We need the robot half of a pneumatic quick tool changer for the take-out robots on big injection moulding machines. Moulding shops still unbolt grippers by hand, hoses and wires included. We'll sell it from the catalogue to those shops, who fit and service it themselves with hex keys. Figure on 200 a year at about €1,000 each to make. We're a milling and turning shop with no money for casting dies or moulds, and one fitter builds them all. The tool half gets drawn after yours, so you set the face between them.

It carries 80 kg, with the centre of mass up to 100 mm in front of the tool face and 70 mm off to one side, and the robot brakes at half a g. At 0.5 MPa it has to pull the tool on with 7,000 N and push it off again with 1,500 N, because tools stick. If the air fails mid-move, the tool stays on. It should come back to the same place within 0.05 mm and last a million changes in warm air with oil mist. The same stroke has to connect ten air lines (hoses of 2 to 4 mm bore) and eighteen signals at 24 V DC, 2 A. The air lines must shut themselves when there's no tool, and customers want to use some of them for vacuum.

The wrist has six M10 threads, three columns 90 mm apart in two rows 80 mm apart, plus two 6 mm dowels 158 mm apart, 6 mm above the upper row. The robot gives 0.5 to 0.7 MPa through one 6 mm tube to lock and one to release, and two nine-way D-sub sockets. Keep it under 3 kg, no more than 70 mm deep from the wrist, and within 325 x 200 mm with all fittings on.

## Design

**What 80 kg asks of the grip**

The tool weighs 785 N, and with half a g of braking it pulls with 1,180 N. If the tool hangs face down, 70 mm off centre, one side of the changer may carry all of that. With the face upright, the moment is 1,180 N x 100 mm = 118 N m, and the twist is 1,180 N x 70 mm = 83 N m. The 7,000 N of pull-in covers the weight and the moment with air on, which need up to 3,430 N of it; the bosses take the twist. Without air, something else has to hold.

One central lock is the obvious layout. To match two cylinders of 56 mm it needs a bore of 79 mm, which reaches 39.6 mm from the centre. The clearance holes for the wrist's middle M10 screws already come in to 34.5 mm, so it doesn't fit. It would also leave the twist to a round boss. I take two locks, 140 mm apart, so 83 N m becomes about 590 N across each boss.

Bought cylinders would put a second barrel and floor inside my plate, and add to mass, depth and price. I bore the cylinders into the body, which our own machines can do. The body is 240 x 110 mm, 37 mm thick where it meets the wrist and 20 mm elsewhere, in 7075-T6. It holds roughly 0.5 litres of metal: about 1.4 kg in aluminium, but 3.9 kg in steel, which alone breaks the 3 kg limit. At 200 a year with no dies, it is milled from plate, then hard anodised so that the bores can take a sliding seal.

**Balls, and the angles under them**

Hooks would need pivots and several hardened, ground parts in each lock. Balls are bought hardened and cost little. Each lock has eight 12 mm balls in a boss. Four on the diagonals pull the tool in and four between them push it off, all driven by one cam on the piston's rod.

At 0.5 MPa the 56 mm piston gives 2,463 mm² x 0.5 = 1,230 N. The spring behind it adds 198 N and I allow 100 N for seal drag, so about 1,330 N reaches the cam. I give the tool half 45 degree seats and assume greased friction of 0.14, an angle of 8 degrees. With a 7 degree taper the pull is 1,330 / tan 15° / tan 53° = about 3,750 N a lock, or 7,500 N for both. A 15 degree taper gives only 4,700 N. A 50 mm bore gives 6,100 N. So it is 7 degrees and 56 mm.

A taper that shallow moves the balls too little to free the tool, so a 40 degree lead comes before it, then a crown and a short parallel land. Over the 11 mm stroke the pull-in balls sink until they lie 0.17 mm inside the 48 mm boss. On the parallel land a ball's load has no push along the rod, so it cannot drive the cam back across.

For push-off, springs in the face would cost me 1,500 N of pull-in all the time, and I have only 500 N to spare. Instead the cam has four ramps facing the other way, at 14 degrees, which lift their balls by 1 mm as the piston retreats. The ring around the 32 mm rod gives 830 N at 0.5 MPa. Less 291 N of spring and 100 N of drag, that leaves about 440 N, and 440 / tan 22° / tan 53° x 2 = 1,640 N.

When the air fails, the spring keeps the taper wedged. Without counting friction, 198 N / tan 7° = 1,610 N a lock, against 1,180 N if the whole tool hangs on one. Tilted, it can ask 3,430 N of both, more than their 3,220 N. The spring is 2.8 mm wire, 25 mm across, and works between 38 and 27 mm long. Its stress reaches about 880 MPa, so for a million changes it is shot-peened.

The piston and cam are one piece of 16MnCr5, turned, milled, case-hardened and ground. Each pull-in ball runs in a groove of 13 mm diameter, which spreads its load more than a flat would. A 3 mm dowel in the piston slides in the holder and keeps the ramps under their balls.

The holder closes the cylinder, guides the rod and carries the balls. It is 7075 as well, turned and then milled, and four M8 countersunk screws hold it. At 0.7 MPa the balls push it outwards with about 7,000 N, or 1,750 N a screw: 48 MPa in an M8. The heads lie 0.25 mm under the flange, so the tool seats on the face and never on a screw.

A hardened pin in the middle sets the tool sideways. Its 12 mm cylinder lies in a pocket, 2 to 5 mm below the tool face, so the tool half needs a bush that dips in there.

**Ten air lines and eighteen contacts**

Air ports bored straight into the body would let one spoilt valve seat scrap the dearest part. I put five in a separate block at each end, located by two dowels and held by two M5 screws. In each port a 6.35 mm stainless ball closes on an O-ring. The tool's nozzle lifts it 1.5 mm, which leaves some 7 mm² past the ball; the hexagonal bore of a hose fitting is 5.4 mm². A screwed plug behind holds the spring, and it comes out to give a vacuum port a stiffer one. Six of the hose fittings take 4 mm tube, with a bore from 2 mm, and four take 6 mm tube, with a bore up to 4 mm; all have the same M5 thread.

For signals, plugs and sockets would have to line up at every change. Spring probes only need to touch a pad. Nine stand in each of two modules, 1 mm proud, with 0.5 mm of travel left when the faces meet. The probes are soldered where they sit, so their block is phenolic laminate, which doesn't melt. The housing behind it is acetal. Both are milled, since a mould is ruled out. Probes, valve springs and the air in ten 10 mm mouths push the tool back with up to 430 N at 0.5 MPa, just within the 500 N that the pull-in can spare on paper, so it must be measured with all ten lines under air.

The lock air enters four M5 push-in fittings in the top edge. Two Y unions join left to right, the upper one to lock and the lower one to release. Left and right tubes are equally long, so neither lock is favoured. They arch between the wrist plane and the bosses' noses and add no depth. The signal leads are nine short AWG22 links inside each module.

**Building and opening it**

The pin and springs go into the body first. Each holder gets its rod seal and its balls from inside, then the piston from behind, and the lock goes in as one unit with four screws. Port blocks are filled with rings, balls and plugs on the bench and slid on to their dowels. The modules are soldered, closed and screwed in, and fittings and tubes come last. For service, with the air off and, once the model has its check valves, their trapped air vented, four screws free a lock, and two free a port block or a module. All screws get threadlocker, because the wrist shakes.

**Against the brief**

- Pull-in of 7,000 N: 7,500 N on paper, less some friction in the ball holes; to be tested. If the cam runs dry and friction rises to 0.2, it falls to about 5,400 N, so a greasing interval must be set from the life test before release.
- Push-off of 1,500 N: 1,640 N on paper, to be tested; it falls in the same way, to about 1,240 N, which that interval must prevent.
- 80 kg with braking: met with air on, if the tool half seats out to the plate's long edges, 55 mm from the axis; missed on paper, and to be tested, without air. Then both locks hold 3,220 N before friction, and 1,180 N on one lock stays under its 1,610 N. The 118 N m needs 2,150 N, and a tool hanging face down, 70 mm off across the plate's short side, needs 1,180 x 125 / 55 = 2,680 N. Tilted between those two poses, the levers of 125 and 100 mm combine to 160 mm, and it needs up to 1,180 x 160 / 55 = 3,430 N. If only the lock air fails, ten tool lines at 0.7 MPa can push with another 550 N. Friction in the taper must hold whatever exceeds 3,220 N, too weak a hold for 80 kg: a check valve at each lock port must trap the lock air until release air opens it, with a vent for the fitter. The model below still lacks these valves and the lock sensors, and can't be made before it has both. Seated on the holders' flanges alone, 30 mm from the axis, the 118 N m would need 3,930 N and the tool could tilt. The robot's stop circuit must leave its valve at "lock", since release air would open the changer; it must be blocked unless the tool rests in its stand.
- Return within 0.05 mm: to be tested, together with the tool half.
- A million changes: to be tested. I put the peened spring's fatigue safety at about 1.2, which is thin: its maker must confirm it, or the spring must change. The balls' pressure on the holder's aluminium holes must be worked out, and the seals checked for the shop's heat and oil mist, as the air ports' CR rings swell more in oil than NBR.
- Ten self-closing air lines, vacuum, eighteen signals at 2 A: met for the air lines, by a sprung ball in each. The probes are rated for just 2 A, so their heating with all eighteen loaded must be tested. Vacuum needs other springs: with the tool off, full vacuum draws a ball off its ring with 0.1 MPa x 28 mm² = 2.8 N, and the usual spring presses with only 1.3 N. So ten stiffer springs must come in the box, not in the model yet, of 0.5 mm wire, 5 mm across and 9 mm long, with four working coils. They press with 4.2 N. The customer puts one in each vacuum port and leaves the ball in.
- Wrist and supply connections: met, with six holes at 90 and 80 mm, two 6 mm dowel holes 158 mm apart and 6 mm above the upper row, unions for 6 mm tube and two DE-9 plugs. But the robot's two lock tubes enter the unions from the tool side, so the tool must leave room for their bends above the plate. The lock sensors also need inputs on the robot besides its two D-subs.
- Service with hex keys: met for the locks, port blocks, valve plugs, modules and hose fittings. Pan heads in the modules would need a cross-head screwdriver, and hose barbs a 7 mm spanner. So the modules have M3 button heads with a hexagon socket, and the hoses go into push-in fittings like those for the lock air, which take about 9 mm more width than barbs.
- Mass: met so far, at a design weight of 2,750 g; the valves and sensors may add 250 g at most.
- Size: met, before valves and sensors, at 301 x 177 mm over push-in fittings and unions and 59.5 mm deep. Room for both must still be checked: the lock ports' axes lie only 6 mm from the wrist plane, and no sensor hole may open where a piston's seal slides.
- €1,000: not costed, nor is it shown that one fitter can build 200 a year, about one each working day; both need machining and assembly times before release. Bored-in cylinders, bought balls and the absence of any dies serve it.

I left out a sensor for "locked", so the robot cannot ask the changer whether it has closed. It could lift a tool that never caught, so each piston must get a sensor that tells "locked" from both ends of its stroke, with its own cable, as all eighteen ways are taken.

design.py (build123d, millimetres) builds the pieces and their assembly, and ends with product, the parts list, where each made piece names the folder of its shop programs. Its other words: bodies: what moves as one, the first standing still; joins: how the copies of a body hold; joints: a tree, each at 0 in the pose drawn; holds_by: the pair that keeps a setting, or hand, or load; stops: copies that meet at the end of a range; followers: pushed along until they touch; springs: their two ends; cables: drawn only; order: each copy with the way it comes from, and how far; show: about six seconds of the product at work; stands: false if it is held, hung or bolted down; mounted: what a wall, door or bench holds; pushed: stays until it is moved on; part_of: the larger machine; carries: the load of its use; yearly: how many are made in a year; spec: the ratings, loads, sizes and flows of such a product; drives: what moves each axis; tools: tool points with their payload. Part 1 of 2:

FILE: design.py
"""Robot side of a pneumatic tool changer for 80 kg: two ball locks, ten valved air ports, two nine-way probe modules.

Pieces are drawn and placed in the frame of the tool face: X along the plate, Y to the connectors, Z to the tool.
"""
from math import asin, atan2, cos, hypot, radians, sin, sqrt, tan

from build123d import *


# Body
BODY_L, BODY_H, BODY_T, PLATE_T = 240, 110, 37, 20
EDGE = 0.3  # chamfer on the edges that a hand meets
CORNER_R = 5
CUTOUT_X, CUTOUT_H = (15, 75), 18
BOLT_X, BOLT_Y = (-90, 0, 90), (-40, 40)
BOLT_D, BOLT_BORE_D, BOLT_BORE_DEPTH = 11, 18, 15  # for ISO 4762 M10
LOCK_X = 70
POCKET_L, POCKET_H, POCKET_DEPTH, PIN_POCKET_L = 90, 60, 5, 30
RECESS_X, RECESS_H, RECESS_DEPTH = (20, 60), 13.5, 8
RELIEF_X, RELIEF_W = 17, 3.4
KEY_W, KEYWAY_DEPTH, KEYWAY_LEAD = 10, 5, 0.8
PAD_X = (60, 98)
HOUSING_L, HOUSING_H, HOUSING_R, PAD_FILLET = 78, 64, 4, 6.5  # the cylinder housings on the back
MOUNT_DOWEL_X, MOUNT_DOWEL_Y, MOUNT_DOWEL_HOLE = 79, 46, (6, 9)  # two H7 holes for the robot's ISO 8734 dowels
CYLINDER_D, CYLINDER_DEPTH, CYLINDER_LEAD_ANGLE = 56, 33, 30
REGISTER_D, REGISTER_Z, REGISTER_LEAD = 57.5, -12, 0.4  # takes the spigot and the release port; the piston's seal passes it untouched
SPRING_SEAT_D, SPRING_SEAT_DEPTH = 26, 1
RELEASE_PORT_Z, LOCK_PORT_Z = -9.5, -31
AIRWAY_D = 3

# Tapped holes: thread, pitch, length of thread, depth of the drill's full diameter
HOLDER_TAP = (8, 1.25, 17.5, 21)
MODULE_TAP = (3, 0.5, 8, 9.5)
BLOCK_TAP = (5, 0.8, 12, 14.5)
FITTING_TAP = (5, 0.8, 5.5, 8)
HOSE_TAP = (5, 0.8, 5, 7.5)
POST_TAP = (2.6, 0.45, 6, 7)
DRILL_POINT = 140

# Ball holder
FLANGE_PLAY = 0.4  # the spigot alone centres the holder
FLANGE_L, FLANGE_H, FLANGE_D = POCKET_L - FLANGE_PLAY, POCKET_H - FLANGE_PLAY, 95
BOSS_D, BOSS_H, BOSS_ROOT_R, NOSE_W, NOSE_H = 48, 22.5, 0.4, 1.5, 2.5
GUIDE_D, GUIDE_LEAD = 32, 0.3
HOLDER_SCREW_X, HOLDER_SCREW_Y, HOLDER_SCREW_D = 31, 16, 8.6
HOLDER_HEAD_D, HOLDER_HEAD_H, HOLDER_HEAD_RIM = 16, 4.4, 0.4  # DIN 7991 M8
COUNTERSINK_D, COUNTERSINK_RIM = 16.5, 0.4  # DIN 74 form B, fine: keeps the heads under the face that the tool seats on
LOCK_BALL_D, BALL_Z, BALL_HOLE_D, BALL_COUNT = 12, 11, 12.1, 8
LIP_R, LIP_ANGLE = 22.3, 14  # from this radius outward each ball hole narrows, and keeps its ball
GREASE_D, GREASE_W = 34, 8
SPIGOT_D, SPIGOT_Z, SPIGOT_LEAD = REGISTER_D - 0.12, REGISTER_Z, 0.5  # 0.06 of play once both are anodised
COVER_GROOVE_D, COVER_GROOVE_W, COVER_GROOVE_Z = 55.1, 2, -6.8
ROD_GROOVE_D, ROD_GROOVE_W, ROD_GROOVE_Z = 35.4, 2.6, -8.5
FLUTE_D, FLUTE_DEPTH = 6, 3.4  # lead the release air past the spigot
DOWEL_D, DOWEL_L, DOWEL_R, DOWEL_PRESS = 3, 20, 20, 5  # keeps the cam's ramps under their balls
DOWEL_SEAT_D, DOWEL_PILOT_D, DOWEL_PILOT_DEPTH, DOWEL_SLIDE_D, DOWEL_SLIDE_DEPTH = 2.98, 2.8, 5.7, 3.2, 15.5

# Piston, with the cam on its rod
STROKE = 11
CAM_Z, CAM_D, CAM_EDGE_R = 22, 30, 0.5
CAM_L, ROD_D, ROD_LEAD_ANGLE = 4, GUIDE_D - 0.1, 30  # behind its nose the cam widens to the rod
CUP_D, CUP_DEPTH, CUP_CHAMFER, CENTRE_D = 15, 9.5, 0.7, 2.5
NOTCH_W, NOTCH_R, NOTCH_FLOOR = 12.4, 2, 10
# Each pull-in ball climbs a lead, a crown and a parallel land to a taper that its load cannot drive back against the spring
LEAD_ANGLE, CROWN_R, LAND_R, LAND_END, LAND_BLEND_R, LOCK_ANGLE = 40, 3, 14.8, 8, 8, 7  # depths from the cam's face
TRACK_D, TRACK_DEPTH = 13, 3  # from the crown on, it runs in a groove that hugs it
PUSH_ANGLE, CREST_R, PUSH_FLOOR, PUSH_END = 14, 6, 14, 16  # push-off ramp, which rounds over into the nose
NECK_DEPTH, NECK_START, NECK_END = 0.5, 15, 17.5  # the tracks run out here, and it leads the rod seal past the push-off flats
UNDERCUT_W, UNDERCUT_DEPTH = 2, 0.6  # run-out for the grinding wheel
PISTON_D, PISTON_Z, PISTON_T, PISTON_LEAD = CYLINDER_D - 0.1, -13, 6.5, 0.4
COLLAR_D, STEP_D, STEP_Z, HEEL_D = 36, 51, -21, 33  # leave the air room at both stops
HEEL_Z = STROKE - CYLINDER_DEPTH
STEP_R = 0.8  # in the piston's inside corners, for the quench
PISTON_GROOVE_D, PISTON_GROOVE_W, PISTON_GROOVE_R = 51.6, 3.3, 0.5
SPRING_POCKET_Z = 4
LOCK_SPRING = dict(wire=2.8, outer=25, active_coils=5.5, free_length=55,
                   fitted_length=SPRING_POCKET_Z + CYLINDER_DEPTH + SPRING_SEAT_DEPTH)  # shot-peened; 177 N at the stop, 291 N released

# Locating pin
PIN_D, PIN_COLLAR, PIN_L, PIN_TIP_R = 12, 3, 26, 2.5
PIN_HOLE_D, PIN_SHANK_D, PIN_SHANK_L, PIN_NECK_D, PIN_NECK_W, PIN_LEAD = 8, 8.03, 16, 7.4, 1.5, 1.5

# Port block and its check valves
BLOCK_W, BLOCK_T, TONGUE_H = 16, 21.5, 3
TONGUE_W = KEY_W - 0.3
PORT_INSET, PORT_Y = 6, (48, 23, 0, -23, -48)
PORT_X = BODY_L / 2 + PORT_INSET
BLOCK_SIDE = BLOCK_W - PORT_INSET
MOUTH_D, MOUTH_DEPTH, MOUTH_ANGLE, THROAT_D, THROAT_LEAD_Z, SEAT_Z = 10, 1.5, 118, 5, -3.2, -4
HOSE_Z, LARGE_HOSES, HOSE_D = -10, 2, (6, 4)  # outside diameters of the large and small hoses
BLOCK_SCREW_Y, BLOCK_SCREW_D, BLOCK_BORE_D, BLOCK_BORE_DEPTH = (-35.5, 35.5), 5.5, 9.5, 5.5
BLOCK_DOWEL_L, BLOCK_DOWEL_Z, BLOCK_DOWEL_PRESS = 10, -4, 6  # one beside each screw; they set the block flush with the tool face
BODY_DOWEL_HOLE, BLOCK_DOWEL_HOLE = (DOWEL_SEAT_D, BLOCK_DOWEL_PRESS), (DOWEL_D + 0.02, 5)  # pressed, and sliding
VALVE_BALL_D = 6.35
VALVE_OPEN, VALVE_LIFT = 1.5, 2.8  # lifted by the tool's nozzle, and at its stop
SEAT_GROOVE_D, SEAT_GROOVE_W = 8.5, 1.2  # grips a JIS S6 ring by a fifth of its cord
SEAT_LIP_D = 6.5  # just passes the ball, and reaches past the middle of the ring's cord
GALLERY_D, GALLERY_Z = 8, (-6, -10)
PLUG_THREAD_D, PLUG_PITCH, PLUG_TAP_DEPTH = 8, 1, 13.5
PLUG_HEAD_D, PLUG_HEAD_T, PLUG_NECK_D, PLUG_NECK_L = 10, 1.5, 5.8, 2
PLUG_CUP_D, PLUG_CUP_DEPTH, PLUG_CUP_LEAD = 5.2, 4.6, 0.6
PLUG_KEY, PLUG_KEY_DEPTH, PLUG_DRILL_DEPTH = 3, 3, 4.2
PLUG_SEAT_D, PLUG_SEAL_D = 10.2, 8.2
VALVE_BALL_Z = SEAT_Z - sqrt(VALVE_BALL_D**2 - THROAT_D**2) / 2
PLUG_L = BLOCK_T + VALVE_BALL_Z - VALVE_LIFT - sqrt(VALVE_BALL_D**2 - PLUG_CUP_D**2) / 2 + PLUG_CUP_LEAD
VALVE_WIRE, VALVE_COIL_D = 0.4, 5
VALVE_SPRING_Z = PLUG_L - PLUG_CUP_DEPTH - BLOCK_T
VALVE_SPRING = dict(wire=VALVE_WIRE, outer=VALVE_COIL_D, active_coils=4, free_length=8.5, fitted_length=round(
    VALVE_BALL_Z - sqrt(VALVE_BALL_D**2 - (VALVE_COIL_D - 2 * VALVE_WIRE)**2) / 2 - VALVE_SPRING_Z, 2))

# Probe module; its origin is the middle of its face's lower edge
MODULE_X, MODULE_Y, MODULE_W, MODULE_H, MODULE_R = 35.5, 45, 30.5, 22, 1
MODULE_EDGE = 0.5  # chamfer along the top of its face
FRONT_T, MODULE_T, MODULE_STEP_Y = 4, 14, 10.2
PROBE_PITCH, PROBE_ROWS = 3.5, ((5, 10.5), (4, 5.5))
PROBE_D, PROBE_BORE_D, PROBE_PROUD = 2, 2.8, 1
PROBE_BORE_DEPTH, PROBE_TRAVEL, PROBE_TAIL_Z = 1.8, 1.5, -6.6  # 0.5 of travel is left when the faces meet
MODULE_SCREW_X, MODULE_SCREW_Y, MODULE_SCREW_D, MODULE_BORE_D, MODULE_BORE_DEPTH = 12.5, 5.5, 3.2, 6.4, 2.4
SPRING_PIN_D, SPRING_PIN_AT = 1.5, ((12.5, 14.5), (7.5, 7.5))
DIMPLE_Y, DIMPLE_R, DIMPLE_DEPTH = 15.5, 2, 0.45
WELL_W, WELL_R, WELL_FRONT, WELL_BACK = 19.7, 1.2, (17.6, -1.5), (11.2, -12.5)  # room for the DE-9's rear shell and cups: from this Y up, to this Z
DUCT_W, DUCT_Y, DUCT_Z = 12.2, (4.2, 9.2), -7  # room for the probes' tails
LEAD_D, LINK_D = 1.2, 0.65  # AWG22, insulated and bare

# D-sub plug DE-9 to IEC 60807-3
DSUB_L, DSUB_W, DSUB_FLANGE_T, DSUB_HOOD_H, DSUB_POST_X = 30.8, 12.5, 1.2, 5.9, 12.5
DSUB_INSIDE, DSUB_WALL, DSUB_PITCH, DSUB_ROW = (16.9, 8.4, 2.4), 0.4, 2.77, 1.42
DSUB_REAR, DSUB_BACK, DSUB_CUP_Z = (19.3, 10.7, 3.3), 4, -7  # rear shell and solder cups
DSUB_Z = -MODULE_T / 2
POST_STUD_L = 6.5  # two diameters of thread in the acetal

# Lock air: tube 6 x 4
TUBE_D, TUBE_BORE = 6, 4
FITTING_STOP, FITTING_H, BUTTON_H = 3.5, 12, 14.6
UNION_L, UNION_PITCH, UNION_GRIP = 38, 11.2, 14
TUBE_BEND_R = 15  # the least that this tube takes
# Mouth of each union (Y, Z), its dip, and the corners within which its tubes arch. All of it stays between the robot face and
# the bosses' noses, and passes behind the mating D-subs' hoods
RELEASE_LINE = dict(port=RELEASE_PORT_Z, mouth=(83, 21.5), dip=7, rise=70, arch=((51.5, 101, -15.5), (24.5, 87.5, -52)), tail=0)
LOCK_LINE = dict(port=LOCK_PORT_Z, mouth=(116.5, 21.5), dip=-10, rise=69.5, arch=((55, 102.5, -31), (17, 103, -38.5)), tail=-0.5)

LABEL_L, LABEL_W, LABEL_T, LABEL_AT = 18, 9, 0.15, (-109.5, -11)

# Places that follow from the sizes
SIDES = (-1, 1)
BOLTS = [(x, y) for y in BOLT_Y for x in BOLT_X]
MOUNT_DOWELS = [(side * MOUNT_DOWEL_X, MOUNT_DOWEL_Y) for side in SIDES]
LOCKS = [(side * LOCK_X, 0) for side in SIDES]
HOLDER_SCREWS = [(a * HOLDER_SCREW_X, b * HOLDER_SCREW_Y) for a in SIDES for b in SIDES]
HOLDER_SCREW_Z = HOLDER_HEAD_RIM - COUNTERSINK_RIM - (COUNTERSINK_D - HOLDER_HEAD_D) / 2
MODULE_SCREWS = [(side * MODULE_SCREW_X, MODULE_SCREW_Y) for side in SIDES]
SPRING_PINS = [(side * x, y) for x, y in SPRING_PIN_AT for side in SIDES]
PROBES = [(((count - 1) / 2 - i) * PROBE_PITCH, y) for count, y in PROBE_ROWS for i in range(count)]  # 1 to 5 and 6 to 9, from the right
DSUB_PINS = [((i - (count - 1) / 2) * DSUB_PITCH, y) for count, y in ((5, DSUB_ROW), (4, -DSUB_ROW)) for i in range(count)]
BALL_ANGLES = [k * 360 / BALL_COUNT for k in range(BALL_COUNT)]
PUSH_ANGLES, PULL_ANGLES = BALL_ANGLES[0::2], BALL_ANGLES[1::2]
LAND_START = (LAND_R - NOTCH_FLOOR) / tan(radians(LEAD_ANGLE)) + CROWN_R * tan(radians(LEAD_ANGLE / 2))
CROWN_START = (LAND_START - CROWN_R * sin(radians(LEAD_ANGLE)), LAND_R - CROWN_R * (1 - cos(radians(LEAD_ANGLE))))  # depth, radius
LAND_BLEND = LAND_BLEND_R * tan(radians(LOCK_ANGLE / 2))
CREST_END = (CAM_EDGE_R + CREST_R * sin(radians(PUSH_ANGLE)), CAM_D / 2 - CREST_R * (1 - cos(radians(PUSH_ANGLE))))  # depth, radius
PUSH_START = CREST_END[0] + (CREST_END[1] - PUSH_FLOOR) / tan(radians(PUSH_ANGLE))
PULL_BALL_R = LAND_R + (CAM_Z - BALL_Z - LAND_END) * tan(radians(LOCK_ANGLE)) + LOCK_BALL_D / 2 / cos(radians(LOCK_ANGLE))
PUSH_BALL_R = PUSH_FLOOR + LOCK_BALL_D / 2
SUNK_BALL_R = NOTCH_FLOOR + (CAM_Z - BALL_Z - STROKE) * tan(radians(LEAD_ANGLE)) + LOCK_BALL_D / 2 / cos(radians(LEAD_ANGLE))
CREST_BALL_R = (CAM_D + LOCK_BALL_D) / 2
LIP_BALL_R = LIP_R + BALL_HOLE_D / 2 / tan(radians(LIP_ANGLE)) - LOCK_BALL_D / 2 / sin(radians(LIP_ANGLE))
BALL_REST_R = dict(zip(BALL_ANGLES, (CREST_BALL_R, PULL_BALL_R, PUSH_BALL_R, PULL_BALL_R, PUSH_BALL_R, LIP_BALL_R, LIP_BALL_R, LIP_BALL_R)))
PISTON_GROOVE_Z = PISTON_Z - PISTON_T / 2

UP = (Align.CENTER, Align.CENTER, Align.MIN)
DOWN = (Align.CENTER, Align.CENTER, Align.MAX)


def point_of(d, angle=DRILL_POINT):
    """Length of a drill's point."""
    return d / 2 / tan(radians(angle / 2))


def tap_drill(tap):
    return round(tap[0] - tap[1] + 0.01, 1)


def outline(corners, plane=Plane.XY):
    """A face within corners (x, y) or (x, y, radius)."""
    with BuildSketch(plane) as sketch:
        with BuildLine():
            Polyline(*[corner[:2] for corner in corners], close=True)
        make_face()
        for x, y, radius in (corner for corner in corners if len(corner) == 3):
            fillet(sketch.vertices().sort_by_distance((x, y, 0))[0], radius)
    return sketch.sketch


def turned(profile):
    """The solid that a profile of (radius, z) sweeps about Z."""
    with BuildPart() as solid:
        revolve(outline(profile, Plane.XZ), Axis.Z)
    return solid.part


def drilled(d, depth):
    """A blind hole from z = 0 down, with the drill's point."""
    return turned([(0, 0), (d / 2, 0), (d / 2, -depth), (0, -depth - point_of(d))])


def tapped(tap):
    """A blind tapped hole from z = 0 down."""
    d, _, length, depth = tap
    core = tap_drill(tap)
    return turned([(0, 0), (d / 2, 0), (d / 2, -length), (core / 2, -length), (core / 2, -depth), (0, -depth - point_of(core))])


def pilot_of(hole):
    """Diameter and depth of the drill that goes before a reamer."""
    return round(hole[0] - 0.2, 1), hole[1] + 0.7


def reamed(hole):
    """A blind reamed hole (diameter, depth) from z = 0 down, with its lead-in."""
    (d, length), (core, depth) = hole, pilot_of(hole)
    return turned([(0, 0), (d / 2 + EDGE, 0), (d / 2, -EDGE), (d / 2, -length), (core / 2, -length), (core / 2, -depth), (0, -depth - point_of(core))])


def mirrored(corners):
    """The same corners on the other side of X = 0, in the same sense."""
    return [(-corner[0], *corner[1:]) for corner in reversed(corners)]


def rectangle(length, height, radius=0, x=0, y=0):
    return [(x + a * length / 2, y + b * height / 2, *([radius] if radius else [])) for a, b in ((-1, -1), (1, -1), (1, 1), (-1, 1))]


def plate_corners():
    """The body's outline, with the two cut-outs in its lower edge."""
    low, (inner, outer) = -BODY_H / 2, CUTOUT_X
    half = [(inner, low), (inner, low + CUTOUT_H, CORNER_R), (outer, low + CUTOUT_H, CORNER_R), (outer, low), (BODY_L / 2, low), (BODY_L / 2, -low)]
    return half + mirrored(half)


def pad_corners():
    """The right cylinder housing with the two bolt pads that bear on the robot."""
    left, right, y, edge = LOCK_X - HOUSING_L / 2, LOCK_X + HOUSING_L / 2, HOUSING_H / 2, BODY_H / 2
    return [(CUTOUT_X[1], -edge), (PAD_X[1], -edge), (PAD_X[1], -y, PAD_FILLET), (right, -y, HOUSING_R), (right, y, HOUSING_R),
            (PAD_X[1], y, PAD_FILLET), (PAD_X[1], edge), (PAD_X[0], edge), (PAD_X[0], y, PAD_FILLET), (left, y, HOUSING_R),
            (left, -y, HOUSING_R), (CUTOUT_X[1], -y, PAD_FILLET)]


def recess_corners(past=0):
    """The right module's recess, with the relief that lets the module into its corner."""
    top, low = BODY_H / 2 + past, BODY_H / 2 - RECESS_H
    radius = RELIEF_W / 2 - 0.1
    return [(RECESS_X[0], top), (RECESS_X[0], low + RELIEF_W), (RELIEF_X, low + RELIEF_W, radius), (RELIEF_X, low, radius),
            (RECESS_X[1], low, CORNER_R), (RECESS_X[1], top)]


def keyway_corners():
    """The right keyway, with its lead-in."""
    end, floor, y = BODY_L / 2, BODY_L / 2 - KEYWAY_DEPTH, KEY_W / 2
    return [(end, y + KEYWAY_LEAD), (end - KEYWAY_LEAD, y), (floor, y), (floor, -y), (end - KEYWAY_LEAD, -y), (end, -y - KEYWAY_LEAD)]


def block_corners():
    inner, tip, y, edge = -PORT_INSET, -PORT_INSET - TONGUE_H, TONGUE_W / 2, BODY_H / 2
    return [(inner, -edge), (BLOCK_SIDE, -edge), (BLOCK_SIDE, edge), (inner, edge), (inner, y), (tip, y), (tip, -y), (inner, -y)]


def wiring_corners():
    """The room behind the probe block, open towards the D-sub."""
    half = [(DUCT_W / 2, DUCT_Y[0], WELL_R), (DUCT_W / 2, DUCT_Y[1]), (WELL_W / 2, DUCT_Y[1], WELL_R), (WELL_W / 2, MODULE_H)]
    return half + mirrored(half)


def well_corners(low):
    half = [(WELL_W / 2, low, WELL_R), (WELL_W / 2, MODULE_H)]
    return half + mirrored(half)


def module_corners():
    half = [(MODULE_W / 2, 0, MODULE_R), (MODULE_W / 2, MODULE_H)]
    return half + mirrored(half)


def make_body():
    """Carries everything, and is the two cylinders' barrel."""
    with BuildPart() as body:
        extrude(outline(plate_corners()), PLATE_T, dir=(0, 0, -1))
        for corners in (pad_corners(), mirrored(pad_corners()), rectangle(2 * CUTOUT_X[0], BODY_H)):
            extrude(outline(corners, Plane.XY.offset(-PLATE_T)), BODY_T - PLATE_T, dir=(0, 0, -1))
        # Pockets in the tool face
        with BuildSketch():
            with Locations(*LOCKS):
                RectangleRounded(POCKET_L, POCKET_H, CORNER_R)
            RectangleRounded(PIN_POCKET_L, POCKET_H, CORNER_R)
        extrude(amount=-POCKET_DEPTH, mode=Mode.SUBTRACT)
        for corners in (recess_corners(), mirrored(recess_corners())):
            extrude(outline(corners), RECESS_DEPTH, dir=(0, 0, -1), mode=Mode.SUBTRACT)
        with Locations(*BOLTS):
            CounterBoreHole(BOLT_D / 2, BOLT_BORE_D / 2, BOLT_BORE_DEPTH)
        # Broken edges: round the tool face, the pads, the top, the feet and both ends
        outermost = [face for axis in (Axis.X, Axis.Y, Axis.Z) for end in (0, -1) for face in body.faces().filter_by(axis).group_by(axis)[end]]
        chamfer([edge for face in outermost for edge in face.edges()], EDGE)
        with Locations(*[(x, y, -BOLT_BORE_DEPTH) for x, y in BOLTS]):
            Cone(BOLT_D / 2, BOLT_D / 2 + EDGE, EDGE, align=DOWN, mode=Mode.SUBTRACT)
        for corners in (keyway_corners(), mirrored(keyway_corners())):
            extrude(outline(corners), PLATE_T, dir=(0, 0, -1), mode=Mode.SUBTRACT)
        # Cylinders, each with the register of its holder and the seat of its spring
        floor, bore, register, slope = -CYLINDER_DEPTH, CYLINDER_D / 2, REGISTER_D / 2, tan(radians(CYLINDER_LEAD_ANGLE))
        cylinder = turned([(0, -POCKET_DEPTH), (register + REGISTER_LEAD, -POCKET_DEPTH), (register, -POCKET_DEPTH - REGISTER_LEAD / slope),
                           (register, REGISTER_Z), (bore, REGISTER_Z - (register - bore) / slope), (bore, floor), (SPRING_SEAT_D / 2, floor),
                           (SPRING_SEAT_D / 2, floor - SPRING_SEAT_DEPTH), (0, floor - SPRING_SEAT_DEPTH)])
        block_dowel, mount_dowel = reamed(BODY_DOWEL_HOLE), reamed(MOUNT_DOWEL_HOLE)
        holder_tap, module_tap, fitting_tap, block_tap = map(tapped, (HOLDER_TAP, MODULE_TAP, FITTING_TAP, BLOCK_TAP))
        with Locations(*LOCKS):
            add(cylinder, mode=Mode.SUBTRACT)
            with Locations(*[(x, y, -POCKET_DEPTH) for x, y in HOLDER_SCREWS]):
                add(holder_tap, mode=Mode.SUBTRACT)
        with Locations((0, 0, -POCKET_DEPTH)):
            CounterSinkHole(PIN_HOLE_D / 2, PIN_HOLE_D / 2 + EDGE, counter_sink_angle=90)
        with Locations(*[(side * MODULE_X + x, MODULE_Y + y, -RECESS_DEPTH) for side in SIDES for x, y in MODULE_SCREWS]):
            add(module_tap, mode=Mode.SUBTRACT)
        # Air ports M5 in the top edge, drilled on to both ends of each cylinder
        with Locations(*[Location((x, BODY_H / 2, z), (-90, 0, 0)) for x, _ in LOCKS for z in (RELEASE_PORT_Z, LOCK_PORT_Z)]):
            add(fitting_tap, mode=Mode.SUBTRACT)
            Cylinder(AIRWAY_D / 2, BODY_H / 2 - bore + 1, align=DOWN, mode=Mode.SUBTRACT)
        with Locations(*[Location((side * BODY_L / 2, y, HOSE_Z), (0, side * 90, 0)) for side in SIDES for y in BLOCK_SCREW_Y]):
            add(block_tap, mode=Mode.SUBTRACT)
        # Dowel holes: in the ends for the port blocks, in the back for the robot
        with Locations(*[Location((side * BODY_L / 2, y, BLOCK_DOWEL_Z), (0, side * 90, 0)) for side in SIDES for y in BLOCK_SCREW_Y]):
            add(block_dowel, mode=Mode.SUBTRACT)
        with Locations(*[Location((x, y, -BODY_T), (180, 0, 0)) for x, y in MOUNT_DOWELS]):
            add(mount_dowel, mode=Mode.SUBTRACT)
    return body.part


def make_port_block():
    """Serves both ends. Its origin is the middle port."""
    mouth, throat = MOUTH_D / 2, THROAT_D / 2
    slope = 1 / tan(radians(MOUTH_ANGLE / 2))
    knee = (-THROAT_LEAD_Z + throat - MOUTH_DEPTH - mouth * slope) / (1 - slope)  # where the mouth's cone meets the throat's chamfer
    groove_z, head_z = SEAT_Z - SEAT_GROOVE_W, PLUG_HEAD_T - BLOCK_T
    seal_z = head_z + PLUG_NECK_L
    port = turned([(0, 0), (mouth + EDGE, 0), (mouth, -EDGE), (mouth, -MOUTH_DEPTH), (knee, THROAT_LEAD_Z + knee - throat), (throat, THROAT_LEAD_Z), (throat, SEAT_Z),
                   (SEAT_GROOVE_D / 2, SEAT_Z), (SEAT_GROOVE_D / 2, groove_z), (SEAT_LIP_D / 2, groove_z), (SEAT_LIP_D / 2, GALLERY_Z[0]),
                   (GALLERY_D / 2, GALLERY_Z[0]), (PLUG_THREAD_D / 2, seal_z), (PLUG_SEAL_D / 2, seal_z), (PLUG_SEAL_D / 2, head_z + EDGE),
                   (PLUG_SEAL_D / 2 + EDGE, head_z), (PLUG_SEAT_D / 2, head_z), (PLUG_SEAT_D / 2, -BLOCK_T), (0, -BLOCK_T)])
    hose_tap, dowel_hole = tapped(HOSE_TAP), reamed(BLOCK_DOWEL_HOLE)
    with BuildPart() as block:
        extrude(outline(block_corners()), BLOCK_T, dir=(0, 0, -1))
        chamfer(block.edges().filter_by(Axis.Z).group_by(Axis.X)[0], EDGE)
        chamfer([edge for edge in block.edges() if edge.center().X > 0], EDGE)
        with Locations(*[(0, y) for y in PORT_Y]):
            add(port, mode=Mode.SUBTRACT)
        with Locations(*[Location((BLOCK_SIDE, y, HOSE_Z), (0, 90, 0)) for y in PORT_Y]):
            add(hose_tap, mode=Mode.SUBTRACT)
        with Locations(*[Location((BLOCK_SIDE, y, HOSE_Z), (0, 90, 0)) for y in BLOCK_SCREW_Y]):
            CounterBoreHole(BLOCK_SCREW_D / 2, BLOCK_BORE_D / 2, BLOCK_BORE_DEPTH)
        with Locations(*[Location((-PORT_INSET, y, BLOCK_DOWEL_Z), (0, -90, 0)) for y in BLOCK_SCREW_Y]):
            add(dowel_hole, mode=Mode.SUBTRACT)
    return block.part


def make_ball_holder():
    """Closes the cylinder, guides the rod and carries the balls."""
    bore, boss, spigot, hole = GUIDE_D / 2, BOSS_D / 2, SPIGOT_D / 2, BALL_HOLE_D / 2
    groove = (ROD_GROOVE_Z - ROD_GROOVE_W / 2, ROD_GROOVE_Z + ROD_GROOVE_W / 2)
    cover = (COVER_GROOVE_Z + COVER_GROOVE_W / 2, COVER_GROOVE_Z - COVER_GROOVE_W / 2)
    grease = (BALL_Z - GREASE_W / 2, BALL_Z + GREASE_W / 2)
    ring = turned([(bore, BOSS_H), (boss - NOSE_W, BOSS_H), (boss, BOSS_H - NOSE_H), (boss, 0, BOSS_ROOT_R), (spigot, 0),
                   (spigot, cover[0]), (COVER_GROOVE_D / 2, cover[0]), (COVER_GROOVE_D / 2, cover[1]), (spigot, cover[1]),
                   (spigot, SPIGOT_Z + SPIGOT_LEAD), (spigot - SPIGOT_LEAD, SPIGOT_Z), (bore + GUIDE_LEAD, SPIGOT_Z),
                   (bore, SPIGOT_Z + GUIDE_LEAD), (bore, groove[0]), (ROD_GROOVE_D / 2, groove[0]), (ROD_GROOVE_D / 2, groove[1]), (bore, groove[1]),
                   (bore, grease[0]), (GREASE_D / 2, grease[0]), (GREASE_D / 2, grease[1]), (bore, grease[1])])
    lip = boss + 0.5 - LIP_R
    ball_hole = turned([(0, bore - 2), (hole, bore - 2), (hole, LIP_R), (hole - lip * tan(radians(LIP_ANGLE)), LIP_R + lip), (0, LIP_R + lip)])
    slide_hole = drilled(DOWEL_SLIDE_D, DOWEL_SLIDE_DEPTH)
    with BuildPart() as holder:
        with BuildSketch():
            Circle(FLANGE_D / 2)
            Rectangle(FLANGE_L, FLANGE_H, mode=Mode.INTERSECT)
        extrude(amount=-POCKET_DEPTH)
        chamfer(holder.faces().sort_by(Axis.Z)[-1].edges(), EDGE)
        Hole(boss - 1)
        add(ring)
        with Locations(*[(x, y, -COUNTERSINK_RIM) for x, y in HOLDER_SCREWS]):
            CounterSinkHole(HOLDER_SCREW_D / 2, COUNTERSINK_D / 2, POCKET_DEPTH, counter_sink_angle=90)
        with Locations(*[Location((0, 0, BALL_Z), (0, 0, angle)) * Rot(0, 90, 0) for angle in BALL_ANGLES]):
            add(ball_hole, mode=Mode.SUBTRACT)
        with Locations(*[(0, side * REGISTER_D / 2, SPIGOT_Z) for side in SIDES]):
            Cylinder(FLUTE_D / 2, FLUTE_DEPTH, align=UP, mode=Mode.SUBTRACT)
        with Locations(Location((DOWEL_R, 0, SPIGOT_Z), (180, 0, 0))):
            add(slide_hole, mode=Mode.SUBTRACT)
    return holder.part


def taper_point(depth):
    """The floor of a locking taper so far behind the cam's face: (radius, z)."""
    return LAND_R + (depth - LAND_END) * tan(radians(LOCK_ANGLE)), CAM_Z - depth


def make_piston():
    """Forward, the notches' ramps and tracks press the diagonal balls out and lock; back, the lobes press the other four out and push the tool off."""
    rod, cam, rim, cup = ROD_D / 2, CAM_D / 2, PISTON_D / 2, CUP_D / 2
    back, cup_z = PISTON_Z - PISTON_T, CAM_Z - CUP_DEPTH
    centre_z = cup_z - point_of(CUP_D - CENTRE_D)
    groove = (PISTON_GROOVE_Z + PISTON_GROOVE_W / 2, PISTON_GROOVE_Z - PISTON_GROOVE_W / 2)
    blank = turned([(0, centre_z - point_of(CENTRE_D, 60)), (CENTRE_D / 2, centre_z), (cup, cup_z), (cup, CAM_Z - CUP_CHAMFER), (cup + CUP_CHAMFER, CAM_Z),
                    (cam, CAM_Z, CAM_EDGE_R), (cam, CAM_Z - CAM_L), (rod, CAM_Z - CAM_L - (rod - cam) / tan(radians(ROD_LEAD_ANGLE))), (rod, CAM_Z - NECK_START),
                    (rod - NECK_DEPTH, CAM_Z - PUSH_END), (rod, CAM_Z - NECK_END), (rod, SPIGOT_Z + UNDERCUT_W),
                    (rod - UNDERCUT_DEPTH, SPIGOT_Z + UNDERCUT_W, PISTON_GROOVE_R), (rod - UNDERCUT_DEPTH, SPIGOT_Z, PISTON_GROOVE_R),
                    (COLLAR_D / 2, SPIGOT_Z), (COLLAR_D / 2, PISTON_Z, STEP_R),
                    (rim - PISTON_LEAD, PISTON_Z), (rim, PISTON_Z - PISTON_LEAD), (rim, groove[0]), (PISTON_GROOVE_D / 2, groove[0], PISTON_GROOVE_R),
                    (PISTON_GROOVE_D / 2, groove[1], PISTON_GROOVE_R), (rim, groove[1]), (rim, back + PISTON_LEAD), (rim - PISTON_LEAD, back), (STEP_D / 2, back, STEP_R),
                    (STEP_D / 2, STEP_Z), (HEEL_D / 2, STEP_Z, STEP_R), (HEEL_D / 2, HEEL_Z), (SPRING_SEAT_D / 2 + EDGE, HEEL_Z), (SPRING_SEAT_D / 2, HEEL_Z + EDGE),
                    (SPRING_SEAT_D / 2, SPRING_POCKET_Z, STEP_R), (0, SPRING_POCKET_Z)])
    with BuildPart() as notch:
        for floor in (NOTCH_FLOOR, rod + 1):
            with BuildSketch(Plane.XY.offset(CAM_Z - (floor - NOTCH_FLOOR) / tan(radians(LEAD_ANGLE)))):
                with Locations((floor, 0)):
                    RectangleRounded(NOTCH_W, NOTCH_W, NOTCH_R, align=(Align.MIN, Align.CENTER))
        loft(ruled=True)
    with BuildPart() as track:
        with BuildLine(Plane.XZ) as path:
            land_start, land_end = (LAND_R, CAM_Z - LAND_START), (LAND_R, CAM_Z - LAND_END + LAND_BLEND)
            TangentArc(land_start, (CROWN_START[1], CAM_Z - CROWN_START[0]), tangent=(0, 1))
            Line(land_start, land_end)
            taper_start = taper_point(LAND_END + LAND_BLEND * cos(radians(LOCK_ANGLE)))
            TangentArc(land_end, taper_start, tangent=(0, -1))
            Line(taper_start, taper_point(PUSH_END))
        with BuildSketch(Plane((CROWN_START[1], 0, CAM_Z - CROWN_START[0]), x_dir=(0, 1, 0), z_dir=(-sin(radians(LEAD_ANGLE)), 0, cos(radians(LEAD_ANGLE))))):
            Circle(TRACK_D / 2, align=(Align.CENTER, Align.MAX))
            Rectangle(TRACK_D, TRACK_DEPTH, align=(Align.CENTER, Align.MAX), mode=Mode.INTERSECT)
        sweep(path=path.wire())
    with BuildPart() as flat:
        with BuildSketch(Plane.XZ):
            with BuildLine():
                crest, crest_end = (cam, CAM_Z - CAM_EDGE_R), (CREST_END[1], CAM_Z - CREST_END[0])
                TangentArc(crest, crest_end, tangent=(0, -1))
                Polyline(crest_end, (PUSH_FLOOR, CAM_Z - PUSH_START), (PUSH_FLOOR, CAM_Z - PUSH_END), (rod + 1, CAM_Z - PUSH_END), (rod + 1, crest[1]), crest)
            make_face()
        extrude(amount=rod * 0.6, both=True)
    pilot = drilled(DOWEL_PILOT_D, DOWEL_PILOT_DEPTH)
    with BuildPart() as piston:
        add(blank)
        with PolarLocations(0, len(PULL_ANGLES), PULL_ANGLES[0]):
            add(notch.part, mode=Mode.SUBTRACT)
            add(track.part, mode=Mode.SUBTRACT)
        with PolarLocations(0, len(PUSH_ANGLES), PUSH_ANGLES[0]):
            add(flat.part, mode=Mode.SUBTRACT)
        with Locations((DOWEL_R, 0, PISTON_Z)):
            add(pilot, mode=Mode.SUBTRACT)
            Cylinder(DOWEL_SEAT_D / 2, DOWEL_PRESS, align=DOWN, mode=Mode.SUBTRACT)
    return piston.part


def pin_tangent():
    """Where the pin's taper runs into its round tip: (radius, z)."""
    run, rise = PIN_D / 2, PIN_L - PIN_TIP_R - PIN_COLLAR
    angle = atan2(run, rise) - asin(PIN_TIP_R / hypot(run, rise))
    return PIN_TIP_R * cos(angle), PIN_L - PIN_TIP_R + PIN_TIP_R * sin(angle)


def make_locating_pin():
    shank = PIN_SHANK_D / 2
    with BuildPart() as pin:
        with BuildSketch(Plane.XZ):
            with BuildLine():
                Polyline((0, PIN_L), (0, -PIN_SHANK_L), (shank - 0.5, -PIN_SHANK_L), (shank, PIN_LEAD - PIN_SHANK_L), (shank, -PIN_NECK_W),
                         (PIN_NECK_D / 2, -PIN_NECK_W), (PIN_NECK_D / 2, 0), (PIN_D / 2, 0), (PIN_D / 2, PIN_COLLAR), pin_tangent())
                RadiusArc(pin_tangent(), (0, PIN_L), -PIN_TIP_R)
            make_face()
        revolve(axis=Axis.Z)
    return pin.part


def make_valve_plug():
    """Its cup guides the valve's spring and ends the ball's lift; it comes out to give a vacuum port a stiffer one."""
    head, neck, thread = PLUG_HEAD_D / 2, PLUG_NECK_D / 2, PLUG_THREAD_D / 2
    neck_z, lead = PLUG_HEAD_T + PLUG_NECK_L, 0.6 * PLUG_PITCH
    pilot = drilled(PLUG_KEY, PLUG_DRILL_DEPTH)
    with BuildPart() as plug:
        add(turned([(0, 0), (head - EDGE, 0), (head, EDGE), (head, PLUG_HEAD_T), (neck, PLUG_HEAD_T), (neck, neck_z), (thread, neck_z),
                    (thread, PLUG_L - lead), (thread - lead, PLUG_L), (0, PLUG_L)]))
        with Locations((0, 0, PLUG_L)):
            CounterSinkHole(PLUG_CUP_D / 2, PLUG_CUP_D / 2 + PLUG_CUP_LEAD, PLUG_CUP_DEPTH, counter_sink_angle=90)
        with Locations(Rot(180, 0, 0)):
            add(pilot, mode=Mode.SUBTRACT)
        with BuildSketch():
            RegularPolygon(PLUG_KEY / 2 + 0.03, 6, major_radius=False)
        extrude(amount=PLUG_KEY_DEPTH, mode=Mode.SUBTRACT)
    return plug.part


def coil(sizes):
    with BuildPart() as spring:
        Cylinder(sizes["outer"] / 2, sizes["fitted_length"], align=UP)
        Hole(sizes["outer"] / 2 - sizes["wire"])
    return spring.part


def make_lock_spring():
    return coil(LOCK_SPRING)


def make_valve_spring():
    return coil(VALVE_SPRING)


def make_probe_block():
    with BuildPart() as block:
        extrude(outline(module_corners()), FRONT_T, dir=(0, 0, -1))
        chamfer(block.faces().sort_by(Axis.Z)[-1].edges().sort_by(Axis.Y)[-1], MODULE_EDGE)
        extrude(outline(well_corners(WELL_FRONT[0]), Plane.XY.offset(WELL_FRONT[1])), FRONT_T, dir=(0, 0, -1), mode=Mode.SUBTRACT)
        with Locations(*PROBES):
            CounterBoreHole(PROBE_D / 2, PROBE_BORE_D / 2, PROBE_BORE_DEPTH)
        with Locations(*MODULE_SCREWS):
            CounterBoreHole(MODULE_SCREW_D / 2, MODULE_BORE_D / 2, MODULE_BORE_DEPTH)
        with Locations(*SPRING_PINS):
            Hole(SPRING_PIN_D / 2)
        with Locations((0, DIMPLE_Y, DIMPLE_R - DIMPLE_DEPTH)):
            Sphere(DIMPLE_R, mode=Mode.SUBTRACT)
    return block.part


def make_connector_housing():
    post_tap = tapped(POST_TAP)
    with BuildPart() as housing:
        joint = Plane.XY.offset(-FRONT_T)
        extrude(outline(module_corners(), joint), MODULE_T - FRONT_T, dir=(0, 0, -1))
        with Locations((0, MODULE_STEP_Y, -RECESS_DEPTH)):
            Box(2 * MODULE_W, MODULE_H, MODULE_T, align=(Align.CENTER, Align.MAX, Align.MAX), mode=Mode.SUBTRACT)
        extrude(outline(wiring_corners(), joint), -FRONT_T - DUCT_Z, dir=(0, 0, -1), mode=Mode.SUBTRACT)
        extrude(outline(well_corners(WELL_BACK[0]), joint), -FRONT_T - WELL_BACK[1], dir=(0, 0, -1), mode=Mode.SUBTRACT)
        with Locations(*MODULE_SCREWS):
            Hole(MODULE_SCREW_D / 2, MODULE_T)
        with Locations(*SPRING_PINS):
            Hole(SPRING_PIN_D / 2, MODULE_T)
        with Locations(*[Location((side * DSUB_POST_X, MODULE_H, DSUB_Z), (-90, 0, 0)) for side in SIDES]):
            add(post_tap, mode=Mode.SUBTRACT)
    return housing.part


# Bought parts, to their catalogue sizes

def make_ball(d):
    with BuildPart() as ball:
        Sphere(d / 2)
    return ball.part


def make_o_ring(bore, cord):
    with BuildPart() as ring:
        Torus((bore + cord) / 2, cord / 2)
    return ring.part


def make_dowel(length):
    with BuildPart() as dowel:
        Cylinder(DOWEL_D / 2, length, align=UP)
        chamfer(dowel.edges().filter_by(GeomType.CIRCLE), 0.3)
    return dowel.part


def make_spring_pin():
    """Light coiled pin, as it lies closed up in its hole."""
    with BuildPart() as pin:
        Cylinder(SPRING_PIN_D / 2, RECESS_DEPTH, align=DOWN)
        chamfer(pin.edges().sort_by(Axis.Z)[0], 0.1)
        Hole(SPRING_PIN_D / 2 - 0.2)
    return pin.part


def socket_screw(profile, key, depth):
    with BuildPart() as screw:
        add(turned(profile))
        with BuildSketch(Plane.XY.offset(profile[0][1])):
            RegularPolygon(key / 2, 6, major_radius=False, rotation=30)
        extrude(amount=-depth, mode=Mode.SUBTRACT)
        with Locations((0, 0, profile[0][1] - depth)):
            Cone(0, key / 2 - 0.1, point_of(key, 118), align=DOWN, mode=Mode.SUBTRACT)
    return screw.part


def make_holder_screw():
    head = HOLDER_HEAD_D / 2
    return socket_screw([(0, 0), (head, 0), (head, -HOLDER_HEAD_RIM), (4, -HOLDER_HEAD_H), (4, -19.2), (3.2, -20), (0, -20)], 5, 3.5)


def make_block_screw():
    return socket_screw([(0, 5), (3.85, 5), (4.25, 4.5), (4.25, 0), (2.5, 0), (2.5, -19.4), (1.9, -20), (0, -20)], 4, 2.75)


def make_module_screw():
    return socket_screw([(0, 1.65), (2.85, 1.65, 1.3), (2.85, 0), (1.5, 0), (1.5, -11.6), (1.1, -12), (0, -12)], 2, 1.04)


def make_fitting(tube=TUBE_D):
    """Push-in fitting, M5 x 0.8, with its gasket and a hexagon socket inside."""
    grip = tube / 2
    with BuildPart() as fitting:
        add(turned([(0, -3.5), (2.1, -3.5), (2.5, -3.1), (2.5, 0), (3.5, 0), (3.5, 0.4), (3.8, 0.6), (3.8, 2.6), (grip + 1.3, 2.6), (grip + 1.85, 3.2),
                    (grip + 1.85, FITTING_H - 0.3), (grip + 1.55, FITTING_H), (grip + 1, FITTING_H), (grip + 1, 9), (grip, 9), (grip, FITTING_STOP), (0, FITTING_STOP)]))
        with BuildSketch():
            RegularPolygon(1.25, 6, major_radius=False)
        extrude(amount=FITTING_STOP, both=True, mode=Mode.SUBTRACT)
    return fitting.part


def make_release_button(tube=TUBE_D):
    grip = tube / 2
    return turned([(grip + 0.1, 9), (grip + 1, 9), (grip + 1, BUTTON_H - 1.5), (grip + 1.7, BUTTON_H - 1.5), (grip + 1.7, BUTTON_H, 0.5),
                   (grip + 0.7, BUTTON_H), (grip + 0.1, 11.5)])


def make_hose_fitting(tube):
    """The same fitting for a hose, drawn in one with its release button."""
    with BuildPart() as fitting:
        add(make_fitting(tube))
        add(make_release_button(tube))
    return fitting.part


def make_union():
    """Push-in Y for tube 6; the single port's mouth is the origin, the twin ports look to -Z."""
    tube, way, end = TUBE_D / 2, TUBE_BORE / 2, -UNION_L
    stem = turned([(0, 0), (5.1, 0, 0.5), (5.1, -1.6), (4, -1.6), (4, -2.6), (5.5, -2.6, 0.5), (5.5, -9), (4.2, -19), (4.2, -24), (0, -24)])
    branch = turned([(0, -18.5), (5.3, -18.5, 2.5), (5.3, end + 2.6, 0.4), (4, end + 2.6), (4, end + 1.6), (5.1, end + 1.6), (5.1, end, 0.5), (0, end)])
    stem_bore = turned([(0, 0), (tube + 0.2, 0), (tube, -4), (tube, -UNION_GRIP), (way, -UNION_GRIP), (way, -23), (0, -23)])
    branch_bore = turned([(0, end), (tube + 0.7, end), (tube, end + 4), (tube, end + UNION_GRIP), (way, end + UNION_GRIP), (way, -20), (0, -20)])
    twins = [(side * UNION_PITCH / 2, 0) for side in SIDES]
    with BuildPart() as union:
        add(stem)
        with Locations(*twins):
            add(branch)
        with Locations((0, 0, -28)):
            Box(2, 3, 10)
        with BuildSketch(Plane.XZ):
            with Locations(*[(side * 7.2, -14) for side in SIDES]):
                Circle(3.2)
        extrude(amount=5.2, both=True)
        with Locations((0, 0, -16)):
            Box(14.4, 5, 7)
        with BuildSketch(Plane.XZ):
            with Locations(*[(side * 7.2, -14) for side in SIDES]):
                Circle(1.6)
        extrude(amount=6, both=True, mode=Mode.SUBTRACT)
        add(stem_bore, mode=Mode.SUBTRACT)
        with Locations(*twins):
            add(branch_bore, mode=Mode.SUBTRACT)
        with Locations((0, 0, -21.5)):
            Box(UNION_PITCH, 3.4, 2.6, mode=Mode.SUBTRACT)
    return union.part


def union_place(line):
    return Location((0, *line["mouth"]), (line["dip"], 0, 0))


def make_tube(line, side):
    """From the stop in a push-in fitting to the stop in a union: it bends out of both collets and arches between them."""
    in_union = lambda z: (union_place(line) * Pos(side * UNION_PITCH / 2, 0, z)).position
    corners = [Vector(side * LOCK_X, BODY_H / 2 + FITTING_STOP, line["port"]), Vector(side * LOCK_X, line["rise"], line["port"]),
               *[Vector(side * x, y, z) for x, y, z in line["arch"]], in_union(-UNION_L - line["tail"]), in_union(UNION_GRIP - UNION_L)]
    with BuildPart() as tube:
        with BuildLine() as path:
            ends = []
            for stop, corner, onward in (corners[:3], corners[:-4:-1]):
                come, go = (corner - stop).normalized(), (onward - corner).normalized()
                reach = TUBE_BEND_R * tan(radians(come.get_angle(go) / 2))
                ends.append(corner + go * reach)
                Line(stop, corner - come * reach)
                TangentArc(corner - come * reach, ends[-1], tangent=come)
            Bezier(ends[0], *corners[2:4], ends[1])
        with BuildSketch(Plane(corners[0], z_dir=(0, 1, 0))):
            Circle(TUBE_D / 2)
            Circle(TUBE_BORE / 2, mode=Mode.SUBTRACT)
        sweep(path=path.wire())
    return tube.part


def make_probe_barrel():
    """Spring probe with a barb for plastics and a solder tail; the spring inside it is left undrawn."""
    seat, barrel, barb = -PROBE_BORE_DEPTH, PROBE_D / 2 + 0.02, PROBE_D / 2 + 0.045
    return turned([(0.32, -PROBE_TRAVEL), (1.3, -PROBE_TRAVEL), (1.3, seat), (barrel, seat), (barrel, seat - 0.6), (barb, seat - 0.6), (barrel, seat - 1.2),
                   (barrel, 0.3 - FRONT_T), (barrel - 0.2, -FRONT_T), (0.6, -FRONT_T), (0.6, PROBE_TAIL_Z), (0, PROBE_TAIL_Z),
                   (0, -4.4), (0.45, -4.4), (0.45, -2), (0.32, -2)])


def make_probe_plunger():
    return turned([(0, PROBE_PROUD), (0.9, PROBE_PROUD), (1.2, PROBE_PROUD - 0.3), (1.2, 0), (0.3, 0), (0.3, -2), (0.43, -2), (0.43, -2.9), (0, -2.9)])


def dsub_corners(size, wall=0):
    """A D of (length, width, corner radius), grown by wall; its wide side is +Y."""
    length, width, radius = size
    y, lean = width / 2 + wall, tan(radians(10))
    wide = length / 2 + wall + (radius + wall) * lean
    half = [(wide - 2 * y * lean, -y, radius + wall), (wide, y, radius + wall)]
    return half + mirrored(half)

def make_dsub_shell():
    top = DSUB_FLANGE_T + DSUB_HOOD_H
    with BuildPart() as shell:
        with BuildSketch():
            RectangleRounded(DSUB_L, DSUB_W, 1)
        extrude(amount=DSUB_FLANGE_T)
        extrude(outline(dsub_corners(DSUB_INSIDE, DSUB_WALL)), top)
        fillet(shell.faces().filter_by_position(Axis.Z, DSUB_FLANGE_T, DSUB_FLANGE_T)[0].inner_wires()[0].edges(), 0.6)
        extrude(outline(dsub_corners(DSUB_INSIDE)), top, mode=Mode.SUBTRACT)
        extrude(outline(dsub_corners(DSUB_REAR)), DSUB_BACK, dir=(0, 0, -1))
        extrude(outline(dsub_corners(DSUB_REAR, -DSUB_WALL)), DSUB_BACK, dir=(0, 0, -1), mode=Mode.SUBTRACT)
        with Locations(*[(side * DSUB_POST_X, 0) for side in SIDES]):
            Hole(1.5)
        # Earthing dimples, in both long sides
        for side in SIDES:
            with BuildSketch(Plane.XZ.offset(side * (DSUB_INSIDE[1] / 2 + DSUB_WALL))):
                with Locations(*[(x, top - 3) for x in (-3.8, 0, 3.8)]):
                    RectangleRounded(2.2, 3.2, 0.8)
            extrude(amount=-side * DSUB_WALL * 0.6, mode=Mode.SUBTRACT)
    return shell.part


def make_dsub_insert():
    with BuildPart() as insert:
        extrude(outline(dsub_corners(DSUB_INSIDE)), DSUB_FLANGE_T)
        extrude(outline(dsub_corners(DSUB_REAR, -DSUB_WALL)), DSUB_BACK, dir=(0, 0, -1))
        with Locations(*DSUB_PINS):
            Hole(0.5, 2 * DSUB_BACK)
    return insert.part


def make_dsub_pin():
    return turned([(0, 6.4), (0.2, 6.4), (0.5, 6), (0.5, -DSUB_BACK), (0.8, -DSUB_BACK), (0.8, DSUB_CUP_Z), (0, DSUB_CUP_Z)])


def make_dsub_post():
    """Screw lock M2.6, hexagon 4.8."""
    with BuildPart() as post:
        with BuildSketch():
            RegularPolygon(2.4, 6, major_radius=False, rotation=30)
        extrude(amount=DSUB_HOOD_H)
        add(turned([(0, 0), (2.8, 0), (2.8, DSUB_HOOD_H - 0.5), (2.2, DSUB_HOOD_H), (0, DSUB_HOOD_H)]), mode=Mode.INTERSECT)
        Cylinder(POST_TAP[0] / 2, POST_STUD_L, align=DOWN)
        with Locations((0, 0, DSUB_HOOD_H)):
            CounterSinkHole(POST_TAP[0] / 2, POST_TAP[0] / 2 + EDGE, 4.5, counter_sink_angle=90)
    return post.part


def make_label():
    with BuildPart() as label:
        with BuildSketch():
            RectangleRounded(LABEL_L, LABEL_W, 1)
        extrude(amount=LABEL_T)
    return label.part


FACE = Location((0, 0, BODY_H / 2), (90, 0, 0))
ON_TOP = Rot(-90, 0, 0)
AT_LOCKS = [FACE * Pos(*lock) for lock in LOCKS]
AT_BALLS = [lock * Rot(0, 0, angle) * Pos(BALL_REST_R[angle], 0, BALL_Z) for lock in AT_LOCKS for angle in BALL_ANGLES]
AT_BLOCKS = [FACE * Pos(side * PORT_X, 0) * Rot(0, 0, 90 - side * 90) for side in SIDES]
AT_PORTS = [FACE * Pos(side * PORT_X, y) * Rot(0, 0, 90 - side * 90) for side in SIDES for y in PORT_Y]
AT_HOSES = [port * Location((BLOCK_SIDE, 0, HOSE_Z), (0, 90, 0)) for port in AT_PORTS]
LARGE = [k % len(PORT_Y) < LARGE_HOSES for k in range(len(AT_PORTS))]
AT_MODULES = [FACE * Pos(side * MODULE_X, MODULE_Y) for side in SIDES]
AT_PROBES = [module * Pos(*probe) for module in AT_MODULES for probe in PROBES]
AT_DSUBS = [module * Pos(0, MODULE_H, DSUB_Z) * ON_TOP * Rot(0, 0, 180) for module in AT_MODULES]  # wide side to the tool, pin 1 on the right
AT_DSUB_PINS = [dsub * Pos(*pin) for dsub in AT_DSUBS for pin in DSUB_PINS]
AT_FITTINGS = [FACE * Pos(x, BODY_H / 2, z) * ON_TOP for z in (RELEASE_PORT_Z, LOCK_PORT_Z) for x, _ in LOCKS]

if __name__ == "__main__":
    holder, piston, port_block, plug = make_ball_holder(), make_piston(), make_port_block(), make_valve_plug()
    lock_spring, valve_spring = make_lock_spring(), make_valve_spring()
    probe_block, housing = make_probe_block(), make_connector_housing()
    lock_ball, valve_ball = make_ball(LOCK_BALL_D), make_ball(VALVE_BALL_D)
    dowel, block_dowel = make_dowel(DOWEL_L), make_dowel(BLOCK_DOWEL_L)
    piston_seal, rod_seal, cover_seal, s6_ring = make_o_ring(51.5, 2.5), make_o_ring(31.5, 2), make_o_ring(55, 1.5), make_o_ring(5.5, 1.5)
    holder_screw, block_screw, module_screw, spring_pin = make_holder_screw(), make_block_screw(), make_module_screw(), make_spring_pin()
    large_hose_fitting, small_hose_fitting = map(make_hose_fitting, HOSE_D)
    fitting, button, union = make_fitting(), make_release_button(), make_union()
    barrel, plunger = make_probe_barrel(), make_probe_plunger()
    shell, insert, dsub_pin, post = make_dsub_shell(), make_dsub_insert(), make_dsub_pin(), make_dsub_post()
    assembly = Compound(children=[
        FACE * make_body(),  # Body-1
        FACE * Pos(0, 0, -POCKET_DEPTH) * make_locating_pin(),  # Locating pin-1
        *[lock * holder for lock in AT_LOCKS],  # Ball holder
        *[lock * piston for lock in AT_LOCKS],  # Piston
        *[lock * Pos(DOWEL_R, 0, PISTON_Z - DOWEL_PRESS) * dowel for lock in AT_LOCKS],  # Guide dowel
        *[lock * Pos(0, 0, -CYLINDER_DEPTH - SPRING_SEAT_DEPTH) * lock_spring for lock in AT_LOCKS],  # Lock spring
        *[lock * Pos(0, 0, PISTON_GROOVE_Z) * piston_seal for lock in AT_LOCKS],  # Piston seal
        *[lock * Pos(0, 0, ROD_GROOVE_Z) * rod_seal for lock in AT_LOCKS],  # Rod seal
        *[lock * Pos(0, 0, COVER_GROOVE_Z) * cover_seal for lock in AT_LOCKS],  # Cover seal
        *[place * lock_ball for place in AT_BALLS],  # Lock ball
        *[lock * Pos(*screw, HOLDER_SCREW_Z) * holder_screw for lock in AT_LOCKS for screw in HOLDER_SCREWS],  # Holder screw
        *[block * port_block for block in AT_BLOCKS],  # Port block
        *[block * Location((-PORT_INSET - BLOCK_DOWEL_PRESS, y, BLOCK_DOWEL_Z), (0, 90, 0)) * block_dowel for block in AT_BLOCKS for y in BLOCK_SCREW_Y],  # Block dowel
        *[block * Location((BLOCK_SIDE - BLOCK_BORE_DEPTH, y, HOSE_Z), (0, 90, 0)) * block_screw for block in AT_BLOCKS for y in BLOCK_SCREW_Y],  # Block screw
        *[port * Pos(0, 0, SEAT_Z - SEAT_GROOVE_W / 2) * s6_ring for port in AT_PORTS],  # Valve seal
        *[port * Pos(0, 0, VALVE_BALL_Z) * valve_ball for port in AT_PORTS],  # Valve ball
        *[port * Pos(0, 0, VALVE_SPRING_Z) * valve_spring for port in AT_PORTS],  # Valve spring
        *[port * Pos(0, 0, -BLOCK_T) * plug for port in AT_PORTS],  # Valve plug
        *[port * Pos(0, 0, PLUG_HEAD_T + PLUG_NECK_L / 2 - BLOCK_T) * s6_ring for port in AT_PORTS],  # Plug seal
        *[place * large_hose_fitting for place, large in zip(AT_HOSES, LARGE) if large],  # Large hose fitting
        *[place * small_hose_fitting for place, large in zip(AT_HOSES, LARGE) if not large],  # Small hose fitting
        *[module * probe_block for module in AT_MODULES],  # Probe block
        *[module * housing for module in AT_MODULES],  # Connector housing
        *[module * Pos(*pin) * spring_pin for module in AT_MODULES for pin in SPRING_PINS],  # Spring pin
        *[module * Pos(*screw, -MODULE_BORE_DEPTH) * module_screw for module in AT_MODULES for screw in MODULE_SCREWS],  # Module screw
        *[place * barrel for place in AT_PROBES],  # Probe barrel
        *[place * plunger for place in AT_PROBES],  # Probe plunger
        *[dsub * shell for dsub in AT_DSUBS],  # Dsub shell
        *[dsub * insert for dsub in AT_DSUBS],  # Dsub insert
        *[place * dsub_pin for place in AT_DSUB_PINS],  # Dsub pin
        *[dsub * Pos(side * DSUB_POST_X, 0, DSUB_FLANGE_T) * post for dsub in AT_DSUBS for side in SIDES],  # Dsub post
        *[place * fitting for place in AT_FITTINGS],  # Push-in fitting
        *[place * button for place in AT_FITTINGS],  # Release button
        *[FACE * union_place(line) * union for line in (RELEASE_LINE, LOCK_LINE)],  # Y union
        FACE * make_tube(RELEASE_LINE, -1),  # Left release tube-1
        FACE * make_tube(RELEASE_LINE, 1),  # Right release tube-1
        FACE * make_tube(LOCK_LINE, -1),  # Left lock tube-1
        FACE * make_tube(LOCK_LINE, 1),  # Right lock tube-1
        FACE * Pos(LABEL_AT[0], BODY_H / 2, LABEL_AT[1]) * ON_TOP * make_label(),  # Label-1
    ])


def at(place, *offset):
    """A point near a place, in the product's frame."""
    return [round(v, 3) for v in (place * Pos(*(offset or (0, 0, 0)))).position]


def way(place, *direction):
    return [round(b - a, 3) for a, b in zip(at(place), at(place, *direction))]


def names(piece, numbers):
    return [f"{piece}-{n}" for n in numbers]
